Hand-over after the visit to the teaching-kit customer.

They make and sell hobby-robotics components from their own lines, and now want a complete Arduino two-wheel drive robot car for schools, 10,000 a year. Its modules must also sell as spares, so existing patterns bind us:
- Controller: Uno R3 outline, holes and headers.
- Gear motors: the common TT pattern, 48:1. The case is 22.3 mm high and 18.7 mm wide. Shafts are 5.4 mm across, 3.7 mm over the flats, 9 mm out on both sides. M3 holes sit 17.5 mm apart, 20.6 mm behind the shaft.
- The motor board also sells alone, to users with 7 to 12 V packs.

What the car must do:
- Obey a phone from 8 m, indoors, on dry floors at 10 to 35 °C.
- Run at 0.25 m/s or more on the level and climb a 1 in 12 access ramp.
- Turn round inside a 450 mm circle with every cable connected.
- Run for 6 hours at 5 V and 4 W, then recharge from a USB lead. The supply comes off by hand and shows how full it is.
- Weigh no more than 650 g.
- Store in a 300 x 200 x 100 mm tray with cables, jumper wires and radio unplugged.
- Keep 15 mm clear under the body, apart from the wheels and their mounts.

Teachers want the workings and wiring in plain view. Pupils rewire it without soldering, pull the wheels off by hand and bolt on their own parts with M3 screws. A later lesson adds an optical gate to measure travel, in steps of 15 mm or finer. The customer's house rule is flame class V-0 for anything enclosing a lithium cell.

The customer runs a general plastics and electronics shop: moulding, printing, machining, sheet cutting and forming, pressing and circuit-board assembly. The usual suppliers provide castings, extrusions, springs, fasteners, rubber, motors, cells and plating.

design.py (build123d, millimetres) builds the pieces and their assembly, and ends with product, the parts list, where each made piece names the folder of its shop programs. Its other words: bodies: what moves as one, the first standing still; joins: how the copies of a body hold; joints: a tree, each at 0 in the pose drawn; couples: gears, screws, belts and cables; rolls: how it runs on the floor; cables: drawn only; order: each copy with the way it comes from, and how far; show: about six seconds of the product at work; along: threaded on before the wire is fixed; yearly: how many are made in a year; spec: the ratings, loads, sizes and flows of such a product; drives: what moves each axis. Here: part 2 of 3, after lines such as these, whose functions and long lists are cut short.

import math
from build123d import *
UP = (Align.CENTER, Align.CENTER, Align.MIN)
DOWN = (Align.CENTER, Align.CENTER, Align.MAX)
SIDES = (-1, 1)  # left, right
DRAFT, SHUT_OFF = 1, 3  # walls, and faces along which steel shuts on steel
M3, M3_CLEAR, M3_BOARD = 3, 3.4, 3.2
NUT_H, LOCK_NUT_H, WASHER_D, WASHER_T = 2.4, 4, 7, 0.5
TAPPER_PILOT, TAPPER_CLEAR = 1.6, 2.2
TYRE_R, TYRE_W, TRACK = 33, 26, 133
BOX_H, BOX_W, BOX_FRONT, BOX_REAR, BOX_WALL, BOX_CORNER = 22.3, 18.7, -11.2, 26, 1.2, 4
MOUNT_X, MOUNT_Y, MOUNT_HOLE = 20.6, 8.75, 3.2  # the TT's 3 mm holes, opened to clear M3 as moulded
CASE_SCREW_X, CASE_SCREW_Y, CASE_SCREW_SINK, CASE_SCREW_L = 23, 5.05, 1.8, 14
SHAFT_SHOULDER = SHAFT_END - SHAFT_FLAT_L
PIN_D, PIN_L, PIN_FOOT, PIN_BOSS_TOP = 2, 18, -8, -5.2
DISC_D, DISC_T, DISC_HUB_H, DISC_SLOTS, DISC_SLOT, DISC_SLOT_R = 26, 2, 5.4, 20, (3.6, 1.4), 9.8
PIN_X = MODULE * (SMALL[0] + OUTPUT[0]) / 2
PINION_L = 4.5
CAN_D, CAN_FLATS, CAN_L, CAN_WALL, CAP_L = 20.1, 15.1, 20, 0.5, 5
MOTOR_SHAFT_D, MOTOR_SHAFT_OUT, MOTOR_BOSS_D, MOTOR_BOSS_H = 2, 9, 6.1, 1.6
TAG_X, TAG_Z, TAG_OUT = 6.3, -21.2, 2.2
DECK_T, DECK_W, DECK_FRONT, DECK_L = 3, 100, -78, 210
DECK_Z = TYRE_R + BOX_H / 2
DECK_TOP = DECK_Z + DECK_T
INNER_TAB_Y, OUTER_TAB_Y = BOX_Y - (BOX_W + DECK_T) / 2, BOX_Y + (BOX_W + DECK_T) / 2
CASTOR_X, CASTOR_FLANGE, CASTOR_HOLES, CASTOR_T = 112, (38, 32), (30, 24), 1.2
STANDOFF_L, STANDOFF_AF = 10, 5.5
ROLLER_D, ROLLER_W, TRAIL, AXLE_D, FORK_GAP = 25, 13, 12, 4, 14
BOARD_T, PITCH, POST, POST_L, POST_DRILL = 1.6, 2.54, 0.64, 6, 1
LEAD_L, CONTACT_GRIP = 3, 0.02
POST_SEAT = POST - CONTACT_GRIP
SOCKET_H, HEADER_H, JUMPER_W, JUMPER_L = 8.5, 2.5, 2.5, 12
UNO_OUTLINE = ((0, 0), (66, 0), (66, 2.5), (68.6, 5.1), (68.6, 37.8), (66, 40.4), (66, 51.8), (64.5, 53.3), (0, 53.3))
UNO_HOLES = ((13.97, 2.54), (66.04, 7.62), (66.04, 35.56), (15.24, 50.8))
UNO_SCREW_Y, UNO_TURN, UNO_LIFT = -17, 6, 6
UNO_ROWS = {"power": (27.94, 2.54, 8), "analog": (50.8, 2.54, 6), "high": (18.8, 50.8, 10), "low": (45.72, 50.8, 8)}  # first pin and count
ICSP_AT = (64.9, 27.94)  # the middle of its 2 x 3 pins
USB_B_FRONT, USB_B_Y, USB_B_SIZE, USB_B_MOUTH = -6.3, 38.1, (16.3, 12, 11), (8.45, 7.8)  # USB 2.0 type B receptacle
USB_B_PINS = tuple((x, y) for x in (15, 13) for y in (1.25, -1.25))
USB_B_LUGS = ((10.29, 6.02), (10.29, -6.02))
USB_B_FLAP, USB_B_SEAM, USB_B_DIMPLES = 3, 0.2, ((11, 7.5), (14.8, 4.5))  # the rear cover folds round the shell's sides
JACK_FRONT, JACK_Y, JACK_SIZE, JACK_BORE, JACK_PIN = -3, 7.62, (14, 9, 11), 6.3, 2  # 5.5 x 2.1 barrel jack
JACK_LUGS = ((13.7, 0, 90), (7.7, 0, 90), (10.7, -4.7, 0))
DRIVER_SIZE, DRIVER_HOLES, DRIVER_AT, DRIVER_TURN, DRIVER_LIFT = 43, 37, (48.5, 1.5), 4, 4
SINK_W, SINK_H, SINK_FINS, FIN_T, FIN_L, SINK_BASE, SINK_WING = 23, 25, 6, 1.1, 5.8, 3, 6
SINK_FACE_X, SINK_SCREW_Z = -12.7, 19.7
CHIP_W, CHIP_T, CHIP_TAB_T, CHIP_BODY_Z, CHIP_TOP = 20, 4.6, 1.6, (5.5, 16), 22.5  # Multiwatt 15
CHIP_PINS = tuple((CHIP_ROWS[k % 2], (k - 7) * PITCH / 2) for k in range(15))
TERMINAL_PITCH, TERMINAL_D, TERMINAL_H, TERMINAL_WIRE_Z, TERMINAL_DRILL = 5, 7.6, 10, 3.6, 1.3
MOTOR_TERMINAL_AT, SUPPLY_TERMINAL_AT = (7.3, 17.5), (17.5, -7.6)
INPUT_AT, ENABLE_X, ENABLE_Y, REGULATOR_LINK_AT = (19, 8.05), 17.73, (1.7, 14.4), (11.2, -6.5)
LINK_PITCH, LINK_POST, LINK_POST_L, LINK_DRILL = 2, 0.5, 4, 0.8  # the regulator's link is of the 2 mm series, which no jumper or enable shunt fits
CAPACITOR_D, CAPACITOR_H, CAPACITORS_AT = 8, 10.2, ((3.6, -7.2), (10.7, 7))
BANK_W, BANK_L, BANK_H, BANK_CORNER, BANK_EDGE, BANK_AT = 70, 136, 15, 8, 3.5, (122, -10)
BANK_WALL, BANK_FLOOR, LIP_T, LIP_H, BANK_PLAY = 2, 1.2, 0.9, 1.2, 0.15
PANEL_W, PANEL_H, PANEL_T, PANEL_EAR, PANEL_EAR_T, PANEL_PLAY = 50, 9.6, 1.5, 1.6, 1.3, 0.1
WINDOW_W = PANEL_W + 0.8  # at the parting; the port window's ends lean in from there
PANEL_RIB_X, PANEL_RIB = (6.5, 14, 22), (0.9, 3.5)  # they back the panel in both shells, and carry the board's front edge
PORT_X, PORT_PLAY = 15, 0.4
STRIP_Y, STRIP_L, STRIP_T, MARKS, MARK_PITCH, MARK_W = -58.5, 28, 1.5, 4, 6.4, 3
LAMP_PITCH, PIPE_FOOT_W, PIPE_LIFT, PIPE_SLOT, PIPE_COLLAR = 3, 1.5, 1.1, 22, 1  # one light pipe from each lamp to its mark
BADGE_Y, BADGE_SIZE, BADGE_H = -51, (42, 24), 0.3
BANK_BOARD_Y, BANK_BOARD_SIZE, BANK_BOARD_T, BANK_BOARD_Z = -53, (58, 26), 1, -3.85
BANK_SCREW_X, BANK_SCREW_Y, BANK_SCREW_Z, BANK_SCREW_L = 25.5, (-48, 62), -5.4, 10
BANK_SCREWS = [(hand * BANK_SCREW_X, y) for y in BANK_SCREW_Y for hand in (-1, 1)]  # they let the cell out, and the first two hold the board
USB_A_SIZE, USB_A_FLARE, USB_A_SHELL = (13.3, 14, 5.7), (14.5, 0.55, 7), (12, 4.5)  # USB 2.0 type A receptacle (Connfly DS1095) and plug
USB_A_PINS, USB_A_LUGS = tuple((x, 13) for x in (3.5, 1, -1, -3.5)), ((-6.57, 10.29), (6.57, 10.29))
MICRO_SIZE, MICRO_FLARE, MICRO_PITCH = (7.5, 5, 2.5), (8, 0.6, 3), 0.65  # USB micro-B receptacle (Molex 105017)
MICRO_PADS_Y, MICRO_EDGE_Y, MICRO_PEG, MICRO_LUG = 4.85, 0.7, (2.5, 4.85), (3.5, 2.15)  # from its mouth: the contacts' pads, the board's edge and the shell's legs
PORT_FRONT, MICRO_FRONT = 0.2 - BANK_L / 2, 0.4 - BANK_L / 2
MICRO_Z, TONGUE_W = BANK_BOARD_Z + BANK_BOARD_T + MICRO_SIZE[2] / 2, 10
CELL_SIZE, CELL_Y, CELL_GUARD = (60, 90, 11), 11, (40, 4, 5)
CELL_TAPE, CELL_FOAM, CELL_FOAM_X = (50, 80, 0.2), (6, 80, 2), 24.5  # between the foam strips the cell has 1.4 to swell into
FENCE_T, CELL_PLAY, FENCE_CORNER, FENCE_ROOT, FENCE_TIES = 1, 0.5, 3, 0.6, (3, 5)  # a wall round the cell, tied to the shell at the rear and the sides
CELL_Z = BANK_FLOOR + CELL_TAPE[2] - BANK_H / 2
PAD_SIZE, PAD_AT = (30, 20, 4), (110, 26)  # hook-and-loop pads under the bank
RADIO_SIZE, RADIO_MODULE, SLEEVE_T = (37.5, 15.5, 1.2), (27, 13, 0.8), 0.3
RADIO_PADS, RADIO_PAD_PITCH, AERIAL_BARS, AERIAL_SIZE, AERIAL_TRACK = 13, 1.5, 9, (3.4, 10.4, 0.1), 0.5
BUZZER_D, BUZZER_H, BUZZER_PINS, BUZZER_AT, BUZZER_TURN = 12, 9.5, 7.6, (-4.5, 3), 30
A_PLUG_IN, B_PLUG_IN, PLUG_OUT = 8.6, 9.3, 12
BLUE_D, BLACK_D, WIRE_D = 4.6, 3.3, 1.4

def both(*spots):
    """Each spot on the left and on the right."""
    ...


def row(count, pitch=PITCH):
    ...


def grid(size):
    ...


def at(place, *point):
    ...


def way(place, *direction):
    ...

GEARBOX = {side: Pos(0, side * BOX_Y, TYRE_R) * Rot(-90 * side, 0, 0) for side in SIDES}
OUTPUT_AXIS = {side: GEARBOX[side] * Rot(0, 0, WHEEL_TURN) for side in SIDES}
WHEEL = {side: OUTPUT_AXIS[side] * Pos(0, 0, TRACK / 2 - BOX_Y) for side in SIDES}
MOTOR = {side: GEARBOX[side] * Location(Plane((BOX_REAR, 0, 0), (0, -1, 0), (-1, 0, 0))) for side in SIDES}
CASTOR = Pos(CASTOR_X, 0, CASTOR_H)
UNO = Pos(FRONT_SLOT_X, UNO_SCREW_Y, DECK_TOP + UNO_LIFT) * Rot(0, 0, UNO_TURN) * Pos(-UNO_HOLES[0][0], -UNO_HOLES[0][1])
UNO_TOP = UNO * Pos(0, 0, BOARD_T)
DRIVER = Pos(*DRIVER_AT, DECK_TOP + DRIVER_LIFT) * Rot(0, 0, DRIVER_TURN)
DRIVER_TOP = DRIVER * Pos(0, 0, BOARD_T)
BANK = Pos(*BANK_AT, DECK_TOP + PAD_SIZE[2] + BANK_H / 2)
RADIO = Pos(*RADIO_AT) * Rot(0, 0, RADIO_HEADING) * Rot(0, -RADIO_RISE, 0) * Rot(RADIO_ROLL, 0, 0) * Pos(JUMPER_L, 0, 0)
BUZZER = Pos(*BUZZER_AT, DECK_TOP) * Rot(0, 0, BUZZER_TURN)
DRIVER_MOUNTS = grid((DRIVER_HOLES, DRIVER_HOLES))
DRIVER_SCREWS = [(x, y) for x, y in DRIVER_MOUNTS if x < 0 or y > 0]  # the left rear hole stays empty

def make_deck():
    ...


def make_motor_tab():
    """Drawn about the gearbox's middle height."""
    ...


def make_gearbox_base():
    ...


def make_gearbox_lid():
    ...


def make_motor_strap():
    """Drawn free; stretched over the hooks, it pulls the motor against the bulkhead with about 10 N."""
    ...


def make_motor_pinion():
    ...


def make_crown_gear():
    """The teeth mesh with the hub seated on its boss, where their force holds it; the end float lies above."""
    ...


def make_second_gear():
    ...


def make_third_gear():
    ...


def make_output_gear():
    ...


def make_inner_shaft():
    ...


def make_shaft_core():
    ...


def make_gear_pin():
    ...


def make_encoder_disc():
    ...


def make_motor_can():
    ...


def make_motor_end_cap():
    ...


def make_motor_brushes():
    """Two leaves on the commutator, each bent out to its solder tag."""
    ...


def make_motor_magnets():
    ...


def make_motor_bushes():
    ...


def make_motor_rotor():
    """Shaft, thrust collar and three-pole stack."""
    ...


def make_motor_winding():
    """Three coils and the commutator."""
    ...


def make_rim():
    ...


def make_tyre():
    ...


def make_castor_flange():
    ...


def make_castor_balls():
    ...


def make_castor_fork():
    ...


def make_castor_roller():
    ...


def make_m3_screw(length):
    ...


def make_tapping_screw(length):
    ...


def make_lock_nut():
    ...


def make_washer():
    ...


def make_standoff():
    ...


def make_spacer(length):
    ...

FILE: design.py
# ---- Connectors: the board's top is z = 0
def make_pin_socket(count):
    with BuildPart() as socket:
        Box(count * PITCH + 0.4, PITCH, SOCKET_H, align=UP)
        with Locations(*[(x, 0, 0) for x in row(count)]):
            Box(POST, 0.4, LEAD_L, align=DOWN)
        with Locations(*[(x, 0, SOCKET_H) for x in row(count)]):
            Box(POST_SEAT, POST_SEAT, POST_L + 0.5, align=DOWN, mode=Mode.SUBTRACT)
            Box(1.4, 1.4, 0.5, align=DOWN, mode=Mode.SUBTRACT)
    return socket.part


def make_pin_header(count, rows=1):
    with BuildPart() as header:
        Box(count * PITCH - 0.04, rows * PITCH - 0.04, HEADER_H, align=UP)
        with Locations(*[(x, y, -LEAD_L) for x in row(count) for y in row(rows)]):
            Box(POST, POST, LEAD_L + HEADER_H + POST_L, align=UP)
    return header.part


def make_regulator_header():
    with BuildPart() as header:
        Box(2 * LINK_PITCH, LINK_PITCH, LINK_PITCH, align=UP)
        with Locations(*[(x, 0, -LEAD_L) for x in row(2, LINK_PITCH)]):
            Box(LINK_POST, LINK_POST, LEAD_L + LINK_PITCH + LINK_POST_L, align=UP)
    return header.part


def jumper_housing():
    """A 2.54 crimp housing; it mates at z = 0 and its wire leaves along +z."""
    with BuildPart(mode=Mode.PRIVATE) as housing:
        Box(JUMPER_W, JUMPER_W, JUMPER_L, align=UP)
        with Locations((0, -JUMPER_W / 2, 4)):
            Box(1.3, 0.8, 2, mode=Mode.SUBTRACT)  # the latch window
        with Locations((0, 0, JUMPER_L)):
            Box(1.7, 1.7, 1, align=DOWN, mode=Mode.SUBTRACT)
    return housing.part


def make_jumper_pin():
    with BuildPart() as end:
        add(jumper_housing())
        Box(POST, POST, POST_L, align=DOWN)
    return end.part


def make_jumper_socket():
    with BuildPart() as end:
        add(jumper_housing())
        Box(POST_SEAT, POST_SEAT, POST_L + 0.5, align=UP, mode=Mode.SUBTRACT)
    return end.part


def make_shunt():
    with BuildPart() as shunt:
        Box(2 * JUMPER_W, JUMPER_W, POST_L + 0.5, align=UP)
        with Locations(*[(x, 0, 0) for x in row(2)]):
            Box(POST_SEAT, POST_SEAT, POST_L + 0.5, align=UP, mode=Mode.SUBTRACT)
    return shunt.part


def make_usb_b_socket():
    """The mouth is at x = 0 and faces -x."""
    length, width, height = USB_B_SIZE
    with BuildPart() as socket:
        with Locations((length / 2, 0, 0)):
            Box(*USB_B_SIZE, align=UP)
        fillet(socket.edges().filter_by(Axis.X).group_by(Axis.Z)[-1], 0.6)
        with BuildSketch(Plane.YZ):
            with Locations((0, height / 2)):
                add(usb_b_outline())
        extrude(amount=B_PLUG_IN, mode=Mode.SUBTRACT)
        with BuildSketch(Plane.XZ.offset(width / 2), Plane.XZ.offset(-width / 2)):
            with Locations((length - USB_B_FLAP, height / 2)):
                Rectangle(USB_B_SEAM, height)
            with Locations(*USB_B_DIMPLES):
                Circle(0.6)
        extrude(amount=USB_B_SEAM, both=True, mode=Mode.SUBTRACT)
        with Locations((length, 0, 0.65 * height)):  # a bead stiffens the cover
            Box(2 * USB_B_SEAM, 0.6 * width, 1, mode=Mode.SUBTRACT)
        with Locations(*USB_B_PINS):
            Cylinder(POST / 2, LEAD_L, align=DOWN)
        with Locations(*[(x, y * 0.97, 0) for x, y in USB_B_LUGS]):
            Box(1.6, 0.3, LEAD_L, align=DOWN)
    return socket.part


def usb_b_outline(oversize=0):
    with BuildSketch(mode=Mode.PRIVATE) as outline:
        Rectangle(USB_B_MOUTH[0], USB_B_MOUTH[1] + oversize)
        chamfer(outline.vertices().group_by(Axis.Y)[-1], 1.4)
    return outline.sketch


def make_jack_contacts():
    """The centre pin, riveted to its strip at the rear, the sleeve's spring, and the switch's strip at the side."""
    length, width, height = JACK_SIZE
    axis_z = height - width / 2
    with BuildPart() as contacts:
        for (x, y, turn), top in zip(JACK_LUGS, (axis_z + JACK_PIN, axis_z - JACK_BORE / 2 + 0.6, axis_z - 2)):
            with Locations(Pos(x, y * 0.97, -LEAD_L) * Rot(0, 0, turn)):
                Box(2.2, 0.6, LEAD_L + top, align=UP)
        with Locations(Plane.YZ.offset(length) * Pos(0, axis_z)):
            Cylinder(JACK_PIN / 2, length - 1, align=DOWN)
            Cone(JACK_PIN / 2, JACK_PIN / 4, 0.4, align=UP)
    return contacts.part


def make_barrel_jack():
    """The mouth is at x = 0 and faces -x."""
    length, width, height = JACK_SIZE
    axis_z = height - width / 2
    with BuildPart() as jack:
        with BuildSketch(Plane.YZ):
            Rectangle(width, axis_z, align=(Align.CENTER, Align.MIN))
            with Locations((0, axis_z)):
                Circle(width / 2 - 0.3)
        extrude(amount=length)
        with Locations((1.75, 0, 0)):
            Box(3.5, width, height, align=UP)
        with BuildSketch(Plane.YZ):
            with Locations((0, axis_z)):
                Circle(JACK_BORE / 2)
        extrude(amount=10, mode=Mode.SUBTRACT)
        add(make_jack_contacts(), mode=Mode.SUBTRACT)
    return jack.part


def make_terminal_clamps(poles):
    """Cages, screws and solder pins; the wires come from -y."""
    with BuildPart() as clamps:
        with Locations(*[(x, 0, 0) for x in row(poles, TERMINAL_PITCH)]):
            Cylinder(0.5, LEAD_L, align=DOWN)
            Box(3.6, 5, TERMINAL_WIRE_Z + 2, align=UP)
            Cylinder(1.7, TERMINAL_H - 1.2, align=UP)
            with Locations((0, 0, TERMINAL_H - 1.2)):
                Box(0.6, 4, 1.4, rotation=(0, 0, 30), mode=Mode.SUBTRACT)
            with Locations((0, 0, TERMINAL_WIRE_Z)):
                Box(POST_SEAT, TERMINAL_D, POST_SEAT, mode=Mode.SUBTRACT)
    return clamps.part


def make_terminal_block(poles):
    front = TERMINAL_D / 2
    with BuildPart() as block:
        with BuildSketch(Plane.YZ):
            Polygon((-front, 0), (front, 0), (front, 6.5), (front - 1.2, TERMINAL_H), (1.2 - front, TERMINAL_H), (-front, 6.5), align=None)
        extrude(amount=poles * TERMINAL_PITCH / 2, both=True)
        with Locations(*[(x, 0, 0) for x in row(poles, TERMINAL_PITCH)]):
            Box(3.6, 5, TERMINAL_WIRE_Z + 2, align=UP, mode=Mode.SUBTRACT)
            Cylinder(1.8, TERMINAL_H, align=UP, mode=Mode.SUBTRACT)
            with Locations((0, -front, TERMINAL_WIRE_Z)):
                Box(3, 3, 3.2, mode=Mode.SUBTRACT)
        with Locations(*[(x, 0, TERMINAL_H) for x in row(poles - 1, TERMINAL_PITCH)]):  # a groove parts the poles
            Box(0.5, TERMINAL_D / 2, 1, align=DOWN, mode=Mode.SUBTRACT)
    return block.part


def make_capacitor():
    with BuildPart() as capacitor:
        Cylinder(CAPACITOR_D / 2, CAPACITOR_H, align=UP)
        fillet(capacitor.edges().sort_by(Axis.Z)[-1], 0.5)
        with BuildSketch() as seat:
            Rectangle(CAPACITOR_D + 0.3, CAPACITOR_D + 0.3)
            chamfer(seat.vertices().group_by(Axis.Y)[0], 1.2)
        extrude(amount=1.8)
    return capacitor.part


# ---- Boards
def socket_pins(name):
    x, y, count = UNO_ROWS[name]
    return [(x + k * PITCH, y) for k in range(count)]


def make_controller_board():
    with BuildPart() as board:
        with BuildSketch():
            Polygon(*UNO_OUTLINE, align=None)
            with Locations(*UNO_HOLES):
                Circle(M3_BOARD / 2, mode=Mode.SUBTRACT)
            with Locations(*[p for name in UNO_ROWS for p in socket_pins(name)], *[(ICSP_AT[0] + x, ICSP_AT[1] + y) for x in row(2) for y in row(3)]):
                Circle(POST_DRILL / 2, mode=Mode.SUBTRACT)
            with Locations((USB_B_FRONT, USB_B_Y)):
                for spots, d in ((USB_B_PINS, 0.92), (USB_B_LUGS, 2.3)):
                    with Locations(*spots):
                        Circle(d / 2, mode=Mode.SUBTRACT)
            with Locations(*[Pos(JACK_FRONT + x, JACK_Y + y) * Rot(0, 0, turn) for x, y, turn in JACK_LUGS]):
                SlotOverall(3, 1, mode=Mode.SUBTRACT)
        extrude(amount=BOARD_T)
    return board.part


MOTOR_TERMINAL = {side: Pos(MOTOR_TERMINAL_AT[0], side * MOTOR_TERMINAL_AT[1]) * Rot(0, 0, 90 + 90 * side) for side in SIDES}
SUPPLY_TERMINAL = Pos(*SUPPLY_TERMINAL_AT) * Rot(0, 0, 90)
INPUT_HEADER = Pos(*INPUT_AT) * Rot(0, 0, 90)
ENABLE_HEADERS = [Pos(ENABLE_X, y) for y in ENABLE_Y]
REGULATOR_HEADER = Pos(*REGULATOR_LINK_AT) * Rot(0, 0, 90)


def make_driver_board():
    with BuildPart() as board:
        with BuildSketch():
            RectangleRounded(DRIVER_SIZE, DRIVER_SIZE, 1.5)
            with Locations(*DRIVER_MOUNTS):
                Circle(M3_BOARD / 2, mode=Mode.SUBTRACT)
            headers = [place * Pos(x, 0) for place, count in ((INPUT_HEADER, 4), *((p, 2) for p in ENABLE_HEADERS)) for x in row(count)]
            with Locations(*headers, *[Pos(SINK_FACE_X + x, y) for x, y in CHIP_PINS]):
                Circle(POST_DRILL / 2, mode=Mode.SUBTRACT)
            with Locations(*[REGULATOR_HEADER * Pos(x, 0) for x in row(2, LINK_PITCH)]):
                Circle(LINK_DRILL / 2, mode=Mode.SUBTRACT)
            with Locations(*[place * Pos(x, 0) for place, poles in ((SUPPLY_TERMINAL, 3), *((p, 2) for p in MOTOR_TERMINAL.values())) for x in row(poles, TERMINAL_PITCH)]):
                Circle(TERMINAL_DRILL / 2, mode=Mode.SUBTRACT)
        extrude(amount=BOARD_T)
    return board.part


def heat_sink_section():
    """The chip's face is x = 0; fins run to -x, two wings to +x."""
    with BuildSketch(mode=Mode.PRIVATE) as section:
        Rectangle(SINK_BASE, SINK_W, align=(Align.MAX, Align.CENTER))
        with Locations(*[(-SINK_BASE, y) for y in row(SINK_FINS, (SINK_W - FIN_T) / (SINK_FINS - 1))]):
            Rectangle(FIN_L, FIN_T, align=(Align.MAX, Align.CENTER))
        with Locations(*both((0, (SINK_W - FIN_T) / 2))):
            Rectangle(SINK_WING, FIN_T, align=(Align.MIN, Align.CENTER))
    return section.sketch


def make_heat_sink():
    with BuildPart() as sink:
        extrude(heat_sink_section(), SINK_H, dir=(0, 0, 1))
        with Locations(Plane.YZ * Pos(0, SINK_SCREW_Z)):
            Hole(M3 / 2)
    return sink.part


def make_bridge_chip():
    with BuildPart() as chip:
        with Locations((CHIP_TAB_T, 0, CHIP_BODY_Z[0])):
            Box(CHIP_T - CHIP_TAB_T, CHIP_W, CHIP_BODY_Z[1] - CHIP_BODY_Z[0], align=(Align.MIN, Align.CENTER, Align.MIN))
        chamfer(chip.edges().filter_by(Axis.Y).group_by(Axis.X)[-1], 0.4)
    return chip.part


def make_bridge_leads():
    """The tab and the fifteen staggered leads."""
    with BuildPart() as leads:
        with BuildSketch(Plane.YZ) as tab:
            with Locations((0, CHIP_BODY_Z[0])):
                Rectangle(CHIP_W, CHIP_TOP - CHIP_BODY_Z[0], align=(Align.CENTER, Align.MIN))
            chamfer(tab.vertices().group_by(Axis.Y)[-1], 2.5)
            with Locations((0, SINK_SCREW_Z)):
                Circle(M3_CLEAR / 2, mode=Mode.SUBTRACT)
        extrude(amount=CHIP_TAB_T)
        for x, y in CHIP_PINS:
            with BuildSketch(Plane.XZ.offset(-y)):
                Polygon((x - 0.25, -LEAD_L), (x + 0.25, -LEAD_L), (x + 0.25, 3.4), (3.2, 4.6), (3.2, CHIP_BODY_Z[0]), (2.7, CHIP_BODY_Z[0]), (2.7, 4.2), (x - 0.25, 3), align=None)
            extrude(amount=POST / 2, both=True)
    return leads.part


# ---- Power bank
def bank_plan(inset):
    with BuildSketch(mode=Mode.PRIVATE) as plan:
        RectangleRounded(BANK_W - 2 * inset, BANK_L - 2 * inset, BANK_CORNER - inset)
    return plan.sketch


def port_window():
    with BuildPart(mode=Mode.PRIVATE) as window:
        with BuildSketch():
            with Locations((0, -BANK_L / 2)):
                Rectangle(WINDOW_W, 3 * BANK_WALL)
        extrude(amount=(PANEL_H + BANK_PLAY) / 2, taper=SHUT_OFF)
    return window.part


def bank_half():
    """A tray on the parting that closes toward +z, with half of the port window."""
    with BuildPart(mode=Mode.PRIVATE) as half:
        extrude(bank_plan(0), BANK_H / 2, taper=DRAFT)
        fillet(half.faces().sort_by(Axis.Z)[-1].edges(), BANK_EDGE)
        with BuildPart(mode=Mode.SUBTRACT) as room:
            extrude(bank_plan(BANK_WALL), BANK_H / 2 - BANK_FLOOR, taper=DRAFT)
            fillet(room.faces().sort_by(Axis.Z)[-1].edges(), BANK_EDGE - BANK_WALL)
        add(port_window(), mode=Mode.SUBTRACT)
        face, tip, ceiling = PANEL_T + PANEL_PLAY - BANK_L / 2, -BANK_BOARD_Z, (BANK_H - BANK_FLOOR) / 2
        with BuildSketch(*[Plane.YZ.offset(hand * x) for x in PANEL_RIB_X for hand in (-1, 1)]):
            Polygon((face, ceiling), (face, tip + 0.3), (face + 0.3, tip), (face + PANEL_RIB[1], tip), (face + PANEL_RIB[1] + 0.5, ceiling), align=None)
        extrude(amount=PANEL_RIB[0] / 2, both=True)
    return half.part


def strip_seat():
    """The groove in the lid's face that the light guide's bar lies in."""
    with BuildPart(mode=Mode.PRIVATE) as seat:
        with Locations((0, STRIP_Y, BANK_H / 2 + BADGE_H - STRIP_T)):
            Box(STRIP_L + 2 * BANK_PLAY, STRIP_T + 2 * BANK_PLAY, 2 * STRIP_T, align=UP)
    return seat.part


def make_bank_top():
    ceiling, board_top = BANK_H / 2 - BANK_FLOOR, BANK_BOARD_Z + BANK_BOARD_T
    with BuildPart() as top:
        add(bank_half())
        extrude(bank_plan(BANK_WALL - LIP_T - BANK_PLAY), LIP_H + BANK_PLAY, mode=Mode.SUBTRACT)
        with BuildSketch(Plane.XY.offset(BANK_H / 2)):
            with Locations((0, BADGE_Y)):
                RectangleRounded(*BADGE_SIZE, 3)
        extrude(amount=BADGE_H, taper=45)
        for k, (x, y) in enumerate(BANK_SCREWS):
            foot = board_top if k < 2 else BANK_BOARD_Z
            with Locations((x, y, foot)):
                Cone(2, 2.08, ceiling - foot, align=UP)
                Cone(TAPPER_PILOT / 2 + 0.03, TAPPER_PILOT / 2 - 0.06, ceiling - foot, align=UP, mode=Mode.SUBTRACT)
        with Locations((0, STRIP_Y, ceiling)):
            Box(STRIP_L + 2 * (BANK_PLAY + PIPE_COLLAR), STRIP_T + 2 * (BANK_PLAY + PIPE_COLLAR), BANK_FLOOR, align=DOWN)
            Box(PIPE_SLOT, STRIP_T + 2 * BANK_PLAY, 4 * BANK_FLOOR, mode=Mode.SUBTRACT)
        add(strip_seat(), mode=Mode.SUBTRACT)
    return top.part


def cell_fence():
    """It stands on z = 0 with rounded roots, meets the cell with broad faces, and is open for the cell's protection board."""
    height, bay = BANK_H / 2 - BANK_FLOOR, [size + 2 * CELL_PLAY for size in CELL_SIZE[:2]]
    side, rear = (bay[0] + FENCE_T) / 2, CELL_Y + (bay[1] + FENCE_T) / 2
    with BuildPart(mode=Mode.PRIVATE) as fence:
        with BuildSketch():
            with Locations((0, CELL_Y)):
                RectangleRounded(bay[0] + 2 * FENCE_T, bay[1] + 2 * FENCE_T, FENCE_CORNER + FENCE_T)
                RectangleRounded(*bay, FENCE_CORNER, mode=Mode.SUBTRACT)
            with Locations((0, CELL_Y - bay[1] / 2)):
                Rectangle(CELL_GUARD[0] + 2 * CELL_PLAY, 4 * FENCE_T, mode=Mode.SUBTRACT)
        extrude(amount=height, taper=DRAFT / 2)
        with BuildSketch():
            with Locations(*[(x, rear) for x in row(FENCE_TIES[0], bay[0] / (FENCE_TIES[0] + 1))]):
                Rectangle(FENCE_T, BANK_L / 2 - rear, align=(Align.CENTER, Align.MIN))
            with Locations(*[(hand * (side + BANK_W / 2) / 2, CELL_Y + y) for hand in (-1, 1) for y in row(FENCE_TIES[1], bay[1] / FENCE_TIES[1])]):
                Rectangle(BANK_W / 2 - side, FENCE_T)
        extrude(amount=height - LIP_H, taper=DRAFT / 2)
        Box(2 * BANK_W, 2 * BANK_L, BANK_FLOOR, align=DOWN)
        fillet([e for wire in fence.faces().filter_by_position(Axis.Z, -0.01, 0.01).sort_by(SortBy.AREA)[-1].inner_wires() for e in wire.edges()], FENCE_ROOT)
        with BuildPart(mode=Mode.INTERSECT) as reach:  # it ends within the shell's wall and floor
            extrude(Pos(0, 0, -BANK_FLOOR / 4) * bank_plan(BANK_WALL * 0.75), BANK_H, dir=(0, 0, 1))
            fillet(reach.faces().sort_by(Axis.Z)[0].edges(), BANK_EDGE - BANK_WALL)
    return fence.part


def make_bank_bottom():
    floor = BANK_FLOOR - BANK_H / 2
    with BuildPart() as bottom:
        add(mirror(bank_half(), Plane.XY, mode=Mode.PRIVATE))
        with BuildSketch():
            add(bank_plan(BANK_WALL - LIP_T))
            add(bank_plan(BANK_WALL), mode=Mode.SUBTRACT)
            with Locations((0, -BANK_L / 2)):
                Rectangle(WINDOW_W, 3 * BANK_WALL, mode=Mode.SUBTRACT)
        extrude(amount=LIP_H)
        with Locations((0, 0, floor)):
            add(cell_fence())
        with Locations(*BANK_SCREWS):
            with Locations((0, 0, floor)):
                Cone(3.3, 3.2, BANK_BOARD_Z - floor, align=UP)
            with Locations((0, 0, BANK_SCREW_Z)):
                Cone(2.2, 2.1, BANK_SCREW_Z + BANK_H / 2, align=DOWN, mode=Mode.SUBTRACT)
                Cylinder(TAPPER_CLEAR / 2, BANK_H / 2, align=UP, mode=Mode.SUBTRACT)
    return bottom.part


def tongue_pocket():
    """In the panel's back, for the tongue of the board that carries the charging socket."""
    with BuildPart(mode=Mode.PRIVATE) as pocket:
        with Locations((0, -BANK_BOARD_Z - BANK_BOARD_T / 2, BANK_L / 2 + MICRO_FRONT + MICRO_EDGE_Y - PANEL_PLAY)):
            Box(TONGUE_W + PORT_PLAY, BANK_BOARD_T + PORT_PLAY, PANEL_T, align=UP)
    return pocket.part


def make_port_panel():
    """The face lies on z = 0 and looks toward -z; two ears catch behind the shells' wall, and the shells' ribs stand behind its edges."""
    with BuildPart() as panel:
        with BuildSketch():
            Rectangle(PANEL_W, PANEL_H)
            with Locations((-PORT_X, 0), (PORT_X, 0)):
                RectangleRounded(USB_A_FLARE[0] + PORT_PLAY, USB_A_FLARE[2] + PORT_PLAY, 0.4, mode=Mode.SUBTRACT)
            with Locations((0, -MICRO_Z)):
                RectangleRounded(MICRO_FLARE[0] + PORT_PLAY, MICRO_FLARE[2] + PORT_PLAY, 0.8, mode=Mode.SUBTRACT)
        extrude(amount=PANEL_T)
        add(tongue_pocket(), mode=Mode.SUBTRACT)
        for hand in (-1, 1):
            with Locations((hand * (PANEL_W / 2 - 1), 0, PANEL_T)):
                Box(2, PANEL_H, BANK_WALL + 0.2 + PANEL_EAR_T - PANEL_T, align=UP)
            with Locations((hand * (PANEL_W + PANEL_EAR) / 2, 0, BANK_WALL + 0.2)):
                Box(PANEL_EAR, PANEL_H, PANEL_EAR_T, align=UP)
    return panel.part


def make_light_guide():
    """A bar on four pipes with air between them, so that each lamp lights its own mark. Drawn flat; y is the height in the bank."""
    foot, face = BANK_BOARD_Z + BANK_BOARD_T + PIPE_LIFT, BANK_H / 2 + BADGE_H
    with BuildPart() as guide:
        with BuildSketch():
            with Locations((0, face)):
                Rectangle(STRIP_L, STRIP_T, align=(Align.CENTER, Align.MAX))
            for lamp, mark in zip(row(MARKS, LAMP_PITCH), row(MARKS, MARK_PITCH)):
                Polygon((lamp - PIPE_FOOT_W / 2, foot), (lamp + PIPE_FOOT_W / 2, foot), (mark + MARK_W / 2, face), (mark - MARK_W / 2, face), align=None)
        extrude(amount=STRIP_T)
    return guide.part


def make_bank_board():
    with BuildPart() as board:
        with BuildSketch() as plan:
            with Locations((0, BANK_BOARD_Y)):
                Rectangle(*BANK_BOARD_SIZE)
            chamfer(plan.vertices().group_by(Axis.Y)[0], 8)
            with Locations((0, MICRO_FRONT + MICRO_EDGE_Y)):
                Rectangle(TONGUE_W, MICRO_SIZE[1], align=(Align.CENTER, Align.MIN))
            fillet(plan.vertices().group_by(Axis.Y)[1].filter_by_position(Axis.X, -TONGUE_W, TONGUE_W), 0.5)
            with Locations(*[(x, MICRO_FRONT + MICRO_PEG[1]) for x in row(2, 2 * MICRO_PEG[0])]):
                Circle(0.85 / 2, mode=Mode.SUBTRACT)
            with Locations(*[(x, MICRO_FRONT + MICRO_LUG[1]) for x in row(2, 2 * MICRO_LUG[0])]):
                SlotOverall(1.3, 0.6, rotation=90, mode=Mode.SUBTRACT)
            with Locations(*BANK_SCREWS[:2]):
                Circle(TAPPER_CLEAR / 2, mode=Mode.SUBTRACT)
            with Locations((-PORT_X, PORT_FRONT), (PORT_X, PORT_FRONT)):
                for spots, d in ((USB_A_PINS, 0.92), (USB_A_LUGS, 2.3)):
                    with Locations(*spots):
                        Circle(d / 2, mode=Mode.SUBTRACT)
        extrude(amount=BANK_BOARD_T)
    return board.part


def make_usb_a_socket():
    """The mouth is at y = 0 and faces -y."""
    width, length, height = USB_A_SIZE
    axis_z = -BANK_BOARD_Z - BANK_BOARD_T
    with BuildPart() as socket:
        with Locations((0, length / 2, 0)):
            Box(width, length, axis_z + height / 2, align=UP)
        with Locations((0, USB_A_FLARE[1] / 2, axis_z)):  # the mouth's four lips
            Box(USB_A_FLARE[0], USB_A_FLARE[1], USB_A_SHELL[1])
            Box(USB_A_SHELL[0], *USB_A_FLARE[1:])
        with Locations((0, 0, axis_z)):
            Box(USB_A_SHELL[0], 2 * A_PLUG_IN, USB_A_SHELL[1] - CONTACT_GRIP, mode=Mode.SUBTRACT)
        with Locations(*USB_A_PINS):
            Cylinder(POST / 2, BANK_BOARD_T + 0.8, align=DOWN)
        with Locations(*[(x * 0.97, y, 0) for x, y in USB_A_LUGS]):
            Box(0.3, 1.6, BANK_BOARD_T + 0.8, align=DOWN)
    return socket.part


def make_micro_socket():
    """USB micro-B; the mouth is at y = 0 and faces -y."""
    width, length, height = MICRO_SIZE
    mouth = Plane.XZ * Pos(0, height / 2)
    with BuildPart() as socket:
        with BuildSketch(mouth):
            RectangleRounded(width, height, 0.7)
        extrude(amount=-length)
        with BuildSketch(mouth):
            RectangleRounded(MICRO_FLARE[0], MICRO_FLARE[2], 0.9)
        extrude(amount=-MICRO_FLARE[1])
        with BuildSketch(mouth):
            RectangleRounded(6.9, 1.85, 0.5)
            Rectangle(5, 0.6, mode=Mode.SUBTRACT)
        extrude(amount=-3.5 - MICRO_EDGE_Y, mode=Mode.SUBTRACT)
        with Locations(*[(x, MICRO_PADS_Y, 0) for x in row(5, MICRO_PITCH)]):  # the contacts' tails
            Box(0.25, 1, 0.15, align=UP)
        with Locations(*[(hand * x, y, 0.5) for x, y in (MICRO_PEG, MICRO_LUG) for hand in (-1, 1)]):
            Box(0.3, 0.6, BANK_BOARD_T + 0.3, align=DOWN)
    return socket.part


def make_cell():
    """With its own protection board and thermistor, under tape at the front."""
    with BuildPart() as cell:
        Box(*CELL_SIZE, align=UP)
        fillet(cell.edges().filter_by(Axis.Z), 3)
        fillet(cell.edges().filter_by(Plane.XY), 2)
        with Locations((0, -(CELL_SIZE[1] + CELL_GUARD[1]) / 2, CELL_SIZE[2] / 2)):
            Box(*CELL_GUARD)
    return cell.part


def make_cell_tape():
    with BuildPart() as tape:
        Box(*CELL_TAPE, align=UP)
    return tape.part


def make_cell_foam():
    """A strip over one long edge of the cell, drawn free; the lid squeezes it by 30%."""
    with BuildPart() as foam:
        Box(*CELL_FOAM, align=UP)
    return foam.part


def make_bank_pad():
    with BuildPart() as pad:
        Box(*PAD_SIZE, align=UP)
    return pad.part


# ---- USB plugs: the grip's front is z = 0, the cable leaves along +z
def make_usb_a_plug():
    with BuildPart() as shell:
        Box(*USB_A_SHELL, PLUG_OUT, align=DOWN)
        with Locations((0, 1, -PLUG_OUT)):
            Box(USB_A_SHELL[0] - 0.6, 1.9, 8.5, align=UP, mode=Mode.SUBTRACT)
    return shell.part


def make_usb_b_plug():
    with BuildPart() as shell:
        extrude(usb_b_outline(CONTACT_GRIP), -PLUG_OUT)
        with Locations((0, 0, -PLUG_OUT)):
            Box(5.6, 3.2, 8.5, align=UP, mode=Mode.SUBTRACT)
    return shell.part


def plug_grip(rows, panel, relief_d, relief_l, cable_d, bend=0):
    """A moulded grip through rows of (z, width, height), with a panel through rows of (z, width) sunk in both faces, then a ribbed strain relief that leans by bend."""
    with BuildPart(mode=Mode.PRIVATE) as grip:
        for z, width, height in rows:
            with BuildSketch(Plane.XY.offset(z)):
                RectangleRounded(width, height, 0.25 * height)
        loft(ruled=True)
        for hand in (-1, 1):
            with BuildSketch(Plane.XZ.offset(hand * (rows[1][2] / 2 - GRIP_PANEL_DEPTH))) as outline:
                Polygon(*[(width / 2, z) for z, width in panel], *[(-width / 2, z) for z, width in reversed(panel)], align=None)
                fillet(outline.vertices(), 1)
            extrude(amount=hand, mode=Mode.SUBTRACT)
        with Locations(Pos(0, 0, rows[-1][0]) * Rot(0, bend, 0)):
            with Locations((0, 0, -2.5)):
                Cylinder(cable_d / 2 + 0.5, relief_l + 2.5, align=UP)
            for k in range(4):
                with Locations((0, 0, (k + 0.6) * relief_l / 4)):
                    Cylinder(relief_d / 2 - 0.25 * k, relief_l / 6)
    return grip.part


BLUE_A_GRIP, BLUE_A_RELIEF, BLUE_A_BEND = ((0, 16, 8), (13, 16.5, 8), (19, 15, 7.6), (24, 9, 7)), 9, -20
BLUE_B_GRIP, BLUE_B_RELIEF = ((0, 12, 11.5), (13, 12, 11.5), (21, 8, 8)), 8
BLACK_GRIP, BLACK_RELIEF, BLACK_BEND = ((0, 15.5, 7.5), (6, 16, 8), (20, 14.8, 7.8), (31, 11.5, 7)), 12, -35
BLUE_A_PANEL, BLUE_B_PANEL, BLACK_PANEL, GRIP_PANEL_DEPTH = ((2.5, 11.5), (13, 11.5), (17.5, 5)), ((2, 6), (11.5, 6)), ((6, 11), (18, 10.4), (27, 8)), 0.5
FINGER_RIBS, FINGER_RIB_Z, FINGER_RIB_D, EAR_Z, EAR_OUT = 3, 15, 1.2, (2, 7), 0.9


def make_blue_a_grip():
    with BuildPart() as grip:
        add(plug_grip(BLUE_A_GRIP, BLUE_A_PANEL, 8, BLUE_A_RELIEF, BLUE_D, BLUE_A_BEND))
        with Locations(*[(x, 0, FINGER_RIB_Z + z) for x in row(2, BLUE_A_GRIP[0][1] - 0.4) for z in row(FINGER_RIBS, 2)]):
            Cylinder(FINGER_RIB_D / 2, BLUE_A_GRIP[0][2] / 2, rotation=(90, 0, 0))
    return grip.part


def make_blue_b_grip():
    return plug_grip(BLUE_B_GRIP, BLUE_B_PANEL, 7.6, BLUE_B_RELIEF, BLUE_D)

def make_black_grip():
    (_, front, _), (_, width, height) = BLACK_GRIP[:2]
    with BuildPart() as grip:
        add(plug_grip(BLACK_GRIP, BLACK_PANEL, 7.4, BLACK_RELIEF, BLACK_D, BLACK_BEND))
        with BuildSketch(Plane.XZ):  # an ear on each side, to pull by
            Polygon((-front / 2, EAR_Z[0]), (front / 2, EAR_Z[0]), (width / 2 + EAR_OUT, EAR_Z[1]), (-width / 2 - EAR_OUT, EAR_Z[1]), align=None)
        extrude(amount=height / 5, both=True)
    return grip.part


# ---- Radio: the jumpers mate at x = 0, the aerial lies toward +x
RADIO_BOARD_Z = -JUMPER_W / 2 - RADIO_SIZE[2]


def make_radio_carrier():
    with BuildPart() as carrier:
        with Locations((RADIO_SIZE[0] / 2 + 0.3, 0, RADIO_BOARD_Z)):
            Box(*RADIO_SIZE, align=UP)
    return carrier.part


def make_radio_module():
    with BuildPart() as module:
        with Locations((RADIO_SIZE[0] - RADIO_MODULE[0] / 2, 0, -JUMPER_W / 2)):
            Box(*RADIO_MODULE, align=UP)
            with Locations(*both(*[(x - AERIAL_SIZE[0], RADIO_MODULE[1] / 2) for x in row(RADIO_PADS, RADIO_PAD_PITCH)])):  # half holes, soldered to the carrier
                Hole(0.35, 2 * RADIO_MODULE[2])
    return module.part


def make_radio_aerial():
    length, width, thickness = AERIAL_SIZE
    step = (width - AERIAL_TRACK) / (AERIAL_BARS - 1)
    with BuildPart() as aerial:
        with BuildSketch(Plane.XY.offset(RADIO_MODULE[2] - JUMPER_W / 2)):
            with Locations((RADIO_SIZE[0] - length / 2 - 0.8, 0)):
                with Locations(*[(0, y) for y in row(AERIAL_BARS, step)]):
                    Rectangle(length, AERIAL_TRACK)
                with Locations(*[((-1) ** k * (length - AERIAL_TRACK) / 2, y) for k, y in enumerate(row(AERIAL_BARS - 1, step))]):
                    Rectangle(AERIAL_TRACK, step)
        extrude(amount=thickness)
    return aerial.part


def make_radio_chips():
    """Header, radio chip and flash memory."""
    with BuildPart() as chips:
        with Locations((HEADER_H / 2, 0, 0)):
            Box(HEADER_H, 4 * PITCH, JUMPER_W)
        with Locations(*[(-POST_L / 2, y, 0) for y in row(4)]):
            Box(POST_L, POST, POST)
        with Locations((15.5, -1, RADIO_MODULE[2] - JUMPER_W / 2)):
            Box(6, 8, 1, align=UP)
        with Locations((23.5, -1, RADIO_MODULE[2] - JUMPER_W / 2)):
            Box(8, 8, 1, align=UP)
    return chips.part


def make_radio_sleeve():
    height = RADIO_SIZE[2] + RADIO_MODULE[2] + 1
    with BuildPart() as sleeve:
        with BuildSketch(Plane.YZ.offset(HEADER_H + 0.5)):
            with Locations((0, RADIO_BOARD_Z + height / 2)):
                RectangleRounded(RADIO_SIZE[1] + 2 * SLEEVE_T, height + 2 * SLEEVE_T, 0.7)
                Rectangle(RADIO_SIZE[1], height, mode=Mode.SUBTRACT)
        extrude(amount=RADIO_SIZE[0] - HEADER_H - 6)  # the aerial stays bare
    return sleeve.part


def make_buzzer():
    """It stands on its face, with the sound hole over a hole of the deck."""
    with BuildPart() as buzzer:
        Cylinder(BUZZER_D / 2, BUZZER_H, align=UP)
        fillet(buzzer.edges().filter_by(GeomType.CIRCLE), 0.5)
        Cylinder(1, 2, align=UP, mode=Mode.SUBTRACT)
        with Locations(*[(x, 0, BUZZER_H) for x in row(2, BUZZER_PINS)]):
            Box(POST, POST, POST_L, align=UP)
    return buzzer.part


# Where the connectors sit
def socket_place(name):
    x, y, count = UNO_ROWS[name]
    return UNO_TOP * Pos(x + (count - 1) * PITCH / 2, y)


def in_socket(name, k):
    return UNO_TOP * Pos(*socket_pins(name)[k], SOCKET_H)


def in_terminal(place, poles, k):
    return DRIVER_TOP * place * Pos(row(poles, TERMINAL_PITCH)[k], -TERMINAL_D / 2, TERMINAL_WIRE_Z) * Rot(90, 0, 0)


UNO_PINS = {"D11": ("high", 6), "D10": ("high", 7), "D6": ("low", 1), "D5": ("low", 2), "D4": ("low", 3), "D1": ("low", 6), "D0": ("low", 7),
            "5V": ("power", 4), "GND": ("power", 5), "GND2": ("power", 6)}
PINS = {name: in_socket(*spot) for name, spot in UNO_PINS.items()}
PINS |= {f"OUT{1 + k + 2 * (side > 0)}": in_terminal(MOTOR_TERMINAL[side], 2, k) for side in SIDES for k in range(2)}
PINS |= {"VS": in_terminal(SUPPLY_TERMINAL, 3, 0), "0V": in_terminal(SUPPLY_TERMINAL, 3, 1)}
SOCKETS = {f"IN{k + 1}": DRIVER_TOP * INPUT_HEADER * Pos(x, 0, HEADER_H) for k, x in enumerate(row(4))}
SOCKETS |= {name: BUZZER * Pos(x, 0, BUZZER_H) for name, x in zip(("HORN-", "HORN+"), row(2, BUZZER_PINS))}
SOCKETS |= {name: RADIO * Pos(0, y, 0) * Rot(0, -90, 0) * Rot(0, 0, 90) for name, y in zip(("VCC", "VSS", "TXD", "RXD"), row(4))}
BANK_BOARD_TOP = BANK * Pos(0, 0, BANK_BOARD_Z + BANK_BOARD_T)
A_PLUGS = [BANK * Pos(hand * PORT_X, PORT_FRONT + A_PLUG_IN - PLUG_OUT, 0) * Rot(90, 0, 0) for hand in (-1, 1)]
B_PLUG = UNO_TOP * Pos(USB_B_FRONT + B_PLUG_IN - PLUG_OUT, USB_B_Y, USB_B_SIZE[2] / 2) * Location(Plane((0, 0, 0), (0, -1, 0), (-1, 0, 0)))
CHIP = DRIVER_TOP * Pos(SINK_FACE_X, 0)
FLIP = Rot(180, 0, 0)

if __name__ == "__main__":
    tab, nut, short_screw, motor_screw, case_screw = make_motor_tab(), make_lock_nut(), make_m3_screw(6), make_m3_screw(30), make_tapping_screw(CASE_SCREW_L)
    base, lid, strap, pinion, disc = make_gearbox_base(), make_gearbox_lid(), make_motor_strap(), make_motor_pinion(), make_encoder_disc()
    crown, second, third, output, inner = make_crown_gear(), make_second_gear(), make_third_gear(), make_output_gear(), make_inner_shaft()
    core, gear_pin, rim, tyre, standoff = make_shaft_core(), make_gear_pin(), make_rim(), make_tyre(), make_standoff()
    can, end_cap, brushes, magnets = make_motor_can(), make_motor_end_cap(), make_motor_brushes(), make_motor_magnets()
    bushes, rotor, winding = make_motor_bushes(), make_motor_rotor(), make_motor_winding()
    tall_spacer, low_spacer, driver_screw, bank_screw = make_spacer(UNO_LIFT), make_spacer(DRIVER_LIFT), make_m3_screw(14), make_tapping_screw(BANK_SCREW_L)
    socket_8, link_header, shunt, capacitor = make_pin_socket(8), make_pin_header(2), make_shunt(), make_capacitor()
    motor_terminal, motor_clamps, jumper_pin, jumper_socket = make_terminal_block(2), make_terminal_clamps(2), make_jumper_pin(), make_jumper_socket()
    usb_a_socket, usb_a_plug, pad, washer, deck_screw = make_usb_a_socket(), make_usb_a_plug(), make_bank_pad(), make_washer(), make_m3_screw(8)
    foam, controller_screw = make_cell_foam(), make_m3_screw(16)
    assembly = Compound(children=[
        Pos(0, 0, DECK_Z) * make_deck(),  # Deck-1
        *[Pos(MOUNT_X, side * y + DECK_T / 2, TYRE_R) * Rot(90, 0, 0) * tab for side in SIDES for y in (INNER_TAB_Y, OUTER_TAB_Y)],  # Motor tab
        *[GEARBOX[side] * Pos(*p, BOX_W / 2 + DECK_T) * motor_screw for side in SIDES for p in both((MOUNT_X, MOUNT_Y))],  # Motor screw
        *[GEARBOX[side] * Pos(*p, -BOX_W / 2 - DECK_T) * FLIP * Rot(0, 0, 30) * nut for side in SIDES for p in both((MOUNT_X, MOUNT_Y))],  # Motor nut
        *[GEARBOX[side] * base for side in SIDES],  # Gearbox base
        *[GEARBOX[side] * lid for side in SIDES],  # Gearbox lid
        *[GEARBOX[side] * Pos(*p, BOX_W / 2 - CASE_SCREW_SINK) * case_screw for side in SIDES for p in both((CASE_SCREW_X, CASE_SCREW_Y))],  # Gearbox screw
        *[GEARBOX[side] * strap for side in SIDES],  # Motor strap
        *[GEARBOX[side] * Pos(PIN_X, 0, PIN_FOOT) * gear_pin for side in SIDES],  # Gear pin
        *[GEARBOX[side] * Pos(PIN_X, 0) * crown for side in SIDES],  # Crown gear
        *[GEARBOX[side] * Rot(0, 0, 180) * second for side in SIDES],  # Second gear
        *[GEARBOX[side] * Pos(PIN_X, 0) * third for side in SIDES],  # Third gear
        *[OUTPUT_AXIS[side] * output for side in SIDES],  # Output gear
        *[OUTPUT_AXIS[side] * core for side in SIDES],  # Shaft core
        *[OUTPUT_AXIS[side] * FLIP * inner for side in SIDES],  # Inner shaft
        *[OUTPUT_AXIS[side] * Pos(0, 0, -SHAFT_SHOULDER - DISC_HUB_H) * disc for side in SIDES],  # Encoder disc
        *[MOTOR[side] * can for side in SIDES],  # Motor can
        *[MOTOR[side] * end_cap for side in SIDES],  # Motor end cap
        *[MOTOR[side] * brushes for side in SIDES],  # Motor brushes
        *[MOTOR[side] * magnets for side in SIDES],  # Motor magnets
        *[MOTOR[side] * bushes for side in SIDES],  # Motor bushes
        *[MOTOR[side] * rotor for side in SIDES],  # Motor rotor
        *[MOTOR[side] * winding for side in SIDES],  # Motor winding
        *[MOTOR[side] * Pos(0, 0, MOTOR_SHAFT_OUT - PINION_L) * Rot(0, 0, 90) * pinion for side in SIDES],  # Motor pinion
        *[WHEEL[side] * rim for side in SIDES],  # Rim
        *[WHEEL[side] * tyre for side in SIDES],  # Tyre
        *[CASTOR * Pos(*p) * standoff for p in grid(CASTOR_HOLES)],  # Standoff
        *[CASTOR * Pos(*p, STANDOFF_L + DECK_T) * washer for p in grid(CASTOR_HOLES)],  # Deck washer
        *[CASTOR * Pos(*p, STANDOFF_L + DECK_T + WASHER_T) * deck_screw for p in grid(CASTOR_HOLES)],  # Deck screw
        *[CASTOR * Pos(*p, -CASTOR_T) * FLIP * washer for p in grid(CASTOR_HOLES)],  # Castor washer
        *[CASTOR * Pos(*p, -CASTOR_T - WASHER_T) * FLIP * short_screw for p in grid(CASTOR_HOLES)],  # Castor screw
        CASTOR * make_castor_flange(),  # Castor flange-1
        CASTOR * make_castor_balls(),  # Castor balls-1
        CASTOR * make_castor_fork(),  # Castor fork-1
        Pos(CASTOR_X + TRAIL, 0, ROLLER_D / 2) * Rot(90, 0, 0) * make_castor_roller(),  # Castor roller-1
        UNO * make_controller_board(),  # Controller board-1
        *[UNO * Pos(*p, -UNO_LIFT) * tall_spacer for p in UNO_HOLES[:3]],  # Controller spacer
        *[UNO_TOP * Pos(*p) * controller_screw for p in UNO_HOLES[:3]],  # Controller screw
        *[UNO * Pos(*p, -UNO_LIFT - DECK_T) * FLIP * washer for p in UNO_HOLES[:3]],  # Controller washer
        *[UNO * Pos(*p, -UNO_LIFT - DECK_T - WASHER_T) * FLIP * nut for p in UNO_HOLES[:3]],  # Controller nut
        UNO_TOP * Pos(USB_B_FRONT, USB_B_Y) * make_usb_b_socket(),  # USB B socket-1
        UNO_TOP * Pos(JACK_FRONT, JACK_Y) * make_barrel_jack(),  # Barrel jack-1
        UNO_TOP * Pos(JACK_FRONT, JACK_Y) * make_jack_contacts(),  # Jack contacts-1
        *[socket_place(name) * socket_8 for name in ("power", "low")],  # Socket strip 8
        socket_place("analog") * make_pin_socket(6),  # Socket strip 6-1
        socket_place("high") * make_pin_socket(10),  # Socket strip 10-1
        UNO_TOP * Pos(*ICSP_AT) * make_pin_header(2, 3),  # ICSP header-1
        DRIVER * make_driver_board(),  # Driver board-1
        *[DRIVER * Pos(*p, -DRIVER_LIFT) * low_spacer for p in DRIVER_SCREWS],  # Driver spacer
        *[DRIVER_TOP * Pos(*p) * driver_screw for p in DRIVER_SCREWS],  # Driver screw
        *[DRIVER * Pos(*p, -DRIVER_LIFT - DECK_T) * FLIP * washer for p in DRIVER_SCREWS],  # Driver washer
        *[DRIVER * Pos(*p, -DRIVER_LIFT - DECK_T - WASHER_T) * FLIP * nut for p in DRIVER_SCREWS],  # Driver nut
        CHIP * make_heat_sink(),  # Heat sink-1
        CHIP * make_bridge_chip(),  # Bridge chip-1
        CHIP * make_bridge_leads(),  # Bridge leads-1
        CHIP * Pos(CHIP_TAB_T, 0, SINK_SCREW_Z) * Rot(0, 90, 0) * washer,  # Sink washer-1
        CHIP * Pos(CHIP_TAB_T + WASHER_T, 0, SINK_SCREW_Z) * Rot(0, 90, 0) * short_screw,  # Sink screw-1
        *[DRIVER_TOP * MOTOR_TERMINAL[side] * motor_terminal for side in SIDES],  # Motor terminal
        *[DRIVER_TOP * MOTOR_TERMINAL[side] * motor_clamps for side in SIDES],  # Motor terminal clamps
        DRIVER_TOP * SUPPLY_TERMINAL * make_terminal_block(3),  # Supply terminal-1
        DRIVER_TOP * SUPPLY_TERMINAL * make_terminal_clamps(3),  # Supply terminal clamps-1
        DRIVER_TOP * INPUT_HEADER * make_pin_header(4),  # Input header-1
        *[DRIVER_TOP * place * link_header for place in ENABLE_HEADERS],  # Link header
        DRIVER_TOP * REGULATOR_HEADER * make_regulator_header(),  # Regulator header-1
        *[DRIVER_TOP * place * Pos(0, 0, HEADER_H) * shunt for place in ENABLE_HEADERS],  # Shunt
        *[DRIVER_TOP * Pos(*p) * capacitor for p in CAPACITORS_AT],  # Capacitor
        BUZZER * make_buzzer(),  # Buzzer-1
        RADIO * make_radio_carrier(),  # Radio carrier-1
        RADIO * make_radio_module(),  # Radio module-1
        RADIO * make_radio_aerial(),  # Radio aerial-1
        RADIO * make_radio_chips(),  # Radio chips-1
        RADIO * make_radio_sleeve(),  # Radio sleeve-1
        *[place * jumper_pin for place in PINS.values()],  # Jumper pin
        *[place * jumper_socket for place in SOCKETS.values()],  # Jumper socket
        *[Pos(*p, DECK_TOP) * pad for p in both(PAD_AT)],  # Bank pad
        BANK * make_bank_bottom(),  # Bank bottom-1
        BANK * make_bank_top(),  # Bank top-1
        BANK * Pos(0, -BANK_L / 2, 0) * Rot(-90, 0, 0) * make_port_panel(),  # Port panel-1
        BANK * Pos(0, STRIP_Y + STRIP_T / 2, 0) * Rot(90, 0, 0) * make_light_guide(),  # Light guide-1
        BANK * Pos(0, CELL_Y, CELL_Z - CELL_TAPE[2]) * make_cell_tape(),  # Cell tape-1
        BANK * Pos(0, CELL_Y, CELL_Z) * make_cell(),  # Cell-1
        *[BANK * Pos(hand * CELL_FOAM_X, CELL_Y, CELL_Z + CELL_SIZE[2]) * foam for hand in (-1, 1)],  # Cell foam
        BANK * Pos(0, 0, BANK_BOARD_Z) * make_bank_board(),  # Bank board-1
        *[BANK * Pos(*p, BANK_SCREW_Z) * FLIP * bank_screw for p in BANK_SCREWS],  # Bank screw
        *[BANK_BOARD_TOP * Pos(hand * PORT_X, PORT_FRONT) * usb_a_socket for hand in (-1, 1)],  # USB A socket
        BANK_BOARD_TOP * Pos(0, MICRO_FRONT) * make_micro_socket(),  # Charging socket-1
        A_PLUGS[0] * usb_a_plug,  # Blue A plug-1
        A_PLUGS[0] * make_blue_a_grip(),  # Blue A grip-1
        A_PLUGS[1] * usb_a_plug,  # Black A plug-1
        A_PLUGS[1] * make_black_grip(),  # Black A grip-1
        B_PLUG * make_usb_b_plug(),  # Blue B plug-1
        B_PLUG * make_blue_b_grip(),  # Blue B grip-1
    ])


# ---- Cables
def lead(d, finish, start, *points):
    """A cable from one end (point, way out) through points to the other end, the last of them."""
    *middle, end = points
    spots = [Vector(start[0]), *map(Vector, middle), Vector(end[0])]
    ways = [Vector(start[1]), *[(b - a).normalized() + (c - b).normalized() for a, b, c in zip(spots, spots[1:], spots[2:])], -Vector(end[1])]
    return {"d": d, "finish": finish, "through": [["chassis", [round(v, 2) for v in p], [round(v, 3) for v in w.normalized()]] for p, w in zip(spots, ways)]}


def tail(place, length=JUMPER_L - 1):
    return at(place, 0, 0, length), way(place, 0, 0, 1)


def tag(side, upper, *out):
    return at(MOTOR[side], (TAG_X + 0.15) * side * (1 if upper else -1), CAN_FLATS / 2 + TAG_OUT - 0.6, TAG_Z), out


def jumper(colour, start, *points):
    ends = PINS | SOCKETS
    first, last = (tail(ends[e]) if isinstance(e, str) else e for e in (start, points[-1]))
    return lead(WIRE_D, f"{colour} plastic", first, *points[:-1], last)


def beside(points, k, step):
    """The k-th wire of a ribbon."""
    return [tuple(v + k * s for v, s in zip(p, step)) for p in points]


RIBBON = ((-53, 35, 104), (-37, 32, 111), (-10, 27, 109), (20, 19, 99), (48, 12, 84))
RADIO_LOOP = ((-60, -30, 99), (-70, -39, 86), (-76, -45, 68), (-76.5, -48, 50), (-72, -51, 39))
RADIO_SLOT = ((-58.5, -55.5, 45), (-59.5, -54.5, 45), (-57.5, -55.5, 47), (-57.5, -55, 47))
BLACK_END = (82, -26, DECK_TOP + BLACK_D / 2 + 0.2)
LOGIC_END = tail(in_terminal(SUPPLY_TERMINAL, 3, 2), -1.3)
BLUE_OUT = A_PLUGS[0] * Pos(0, 0, BLUE_A_GRIP[-1][0]) * Rot(0, BLUE_A_BEND, 0)
BLACK_OUT = A_PLUGS[1] * Pos(0, 0, BLACK_GRIP[-1][0]) * Rot(0, BLACK_BEND, 0)
CELL_TABS = [(at(BANK, x, CELL_Y - CELL_SIZE[1] / 2 - CELL_GUARD[1], 1.3), (x / 6, -0.4, 0.5)) for x in (-6, 6)]
CELL_PADS = ((-19, -43.5), (19, -43.5))


def radio_loop(k):
    """Down past the bumper, and up through its side slot."""
    return [*beside(RADIO_LOOP, k, (0.2, 1.4, 0)), RADIO_SLOT[k]]
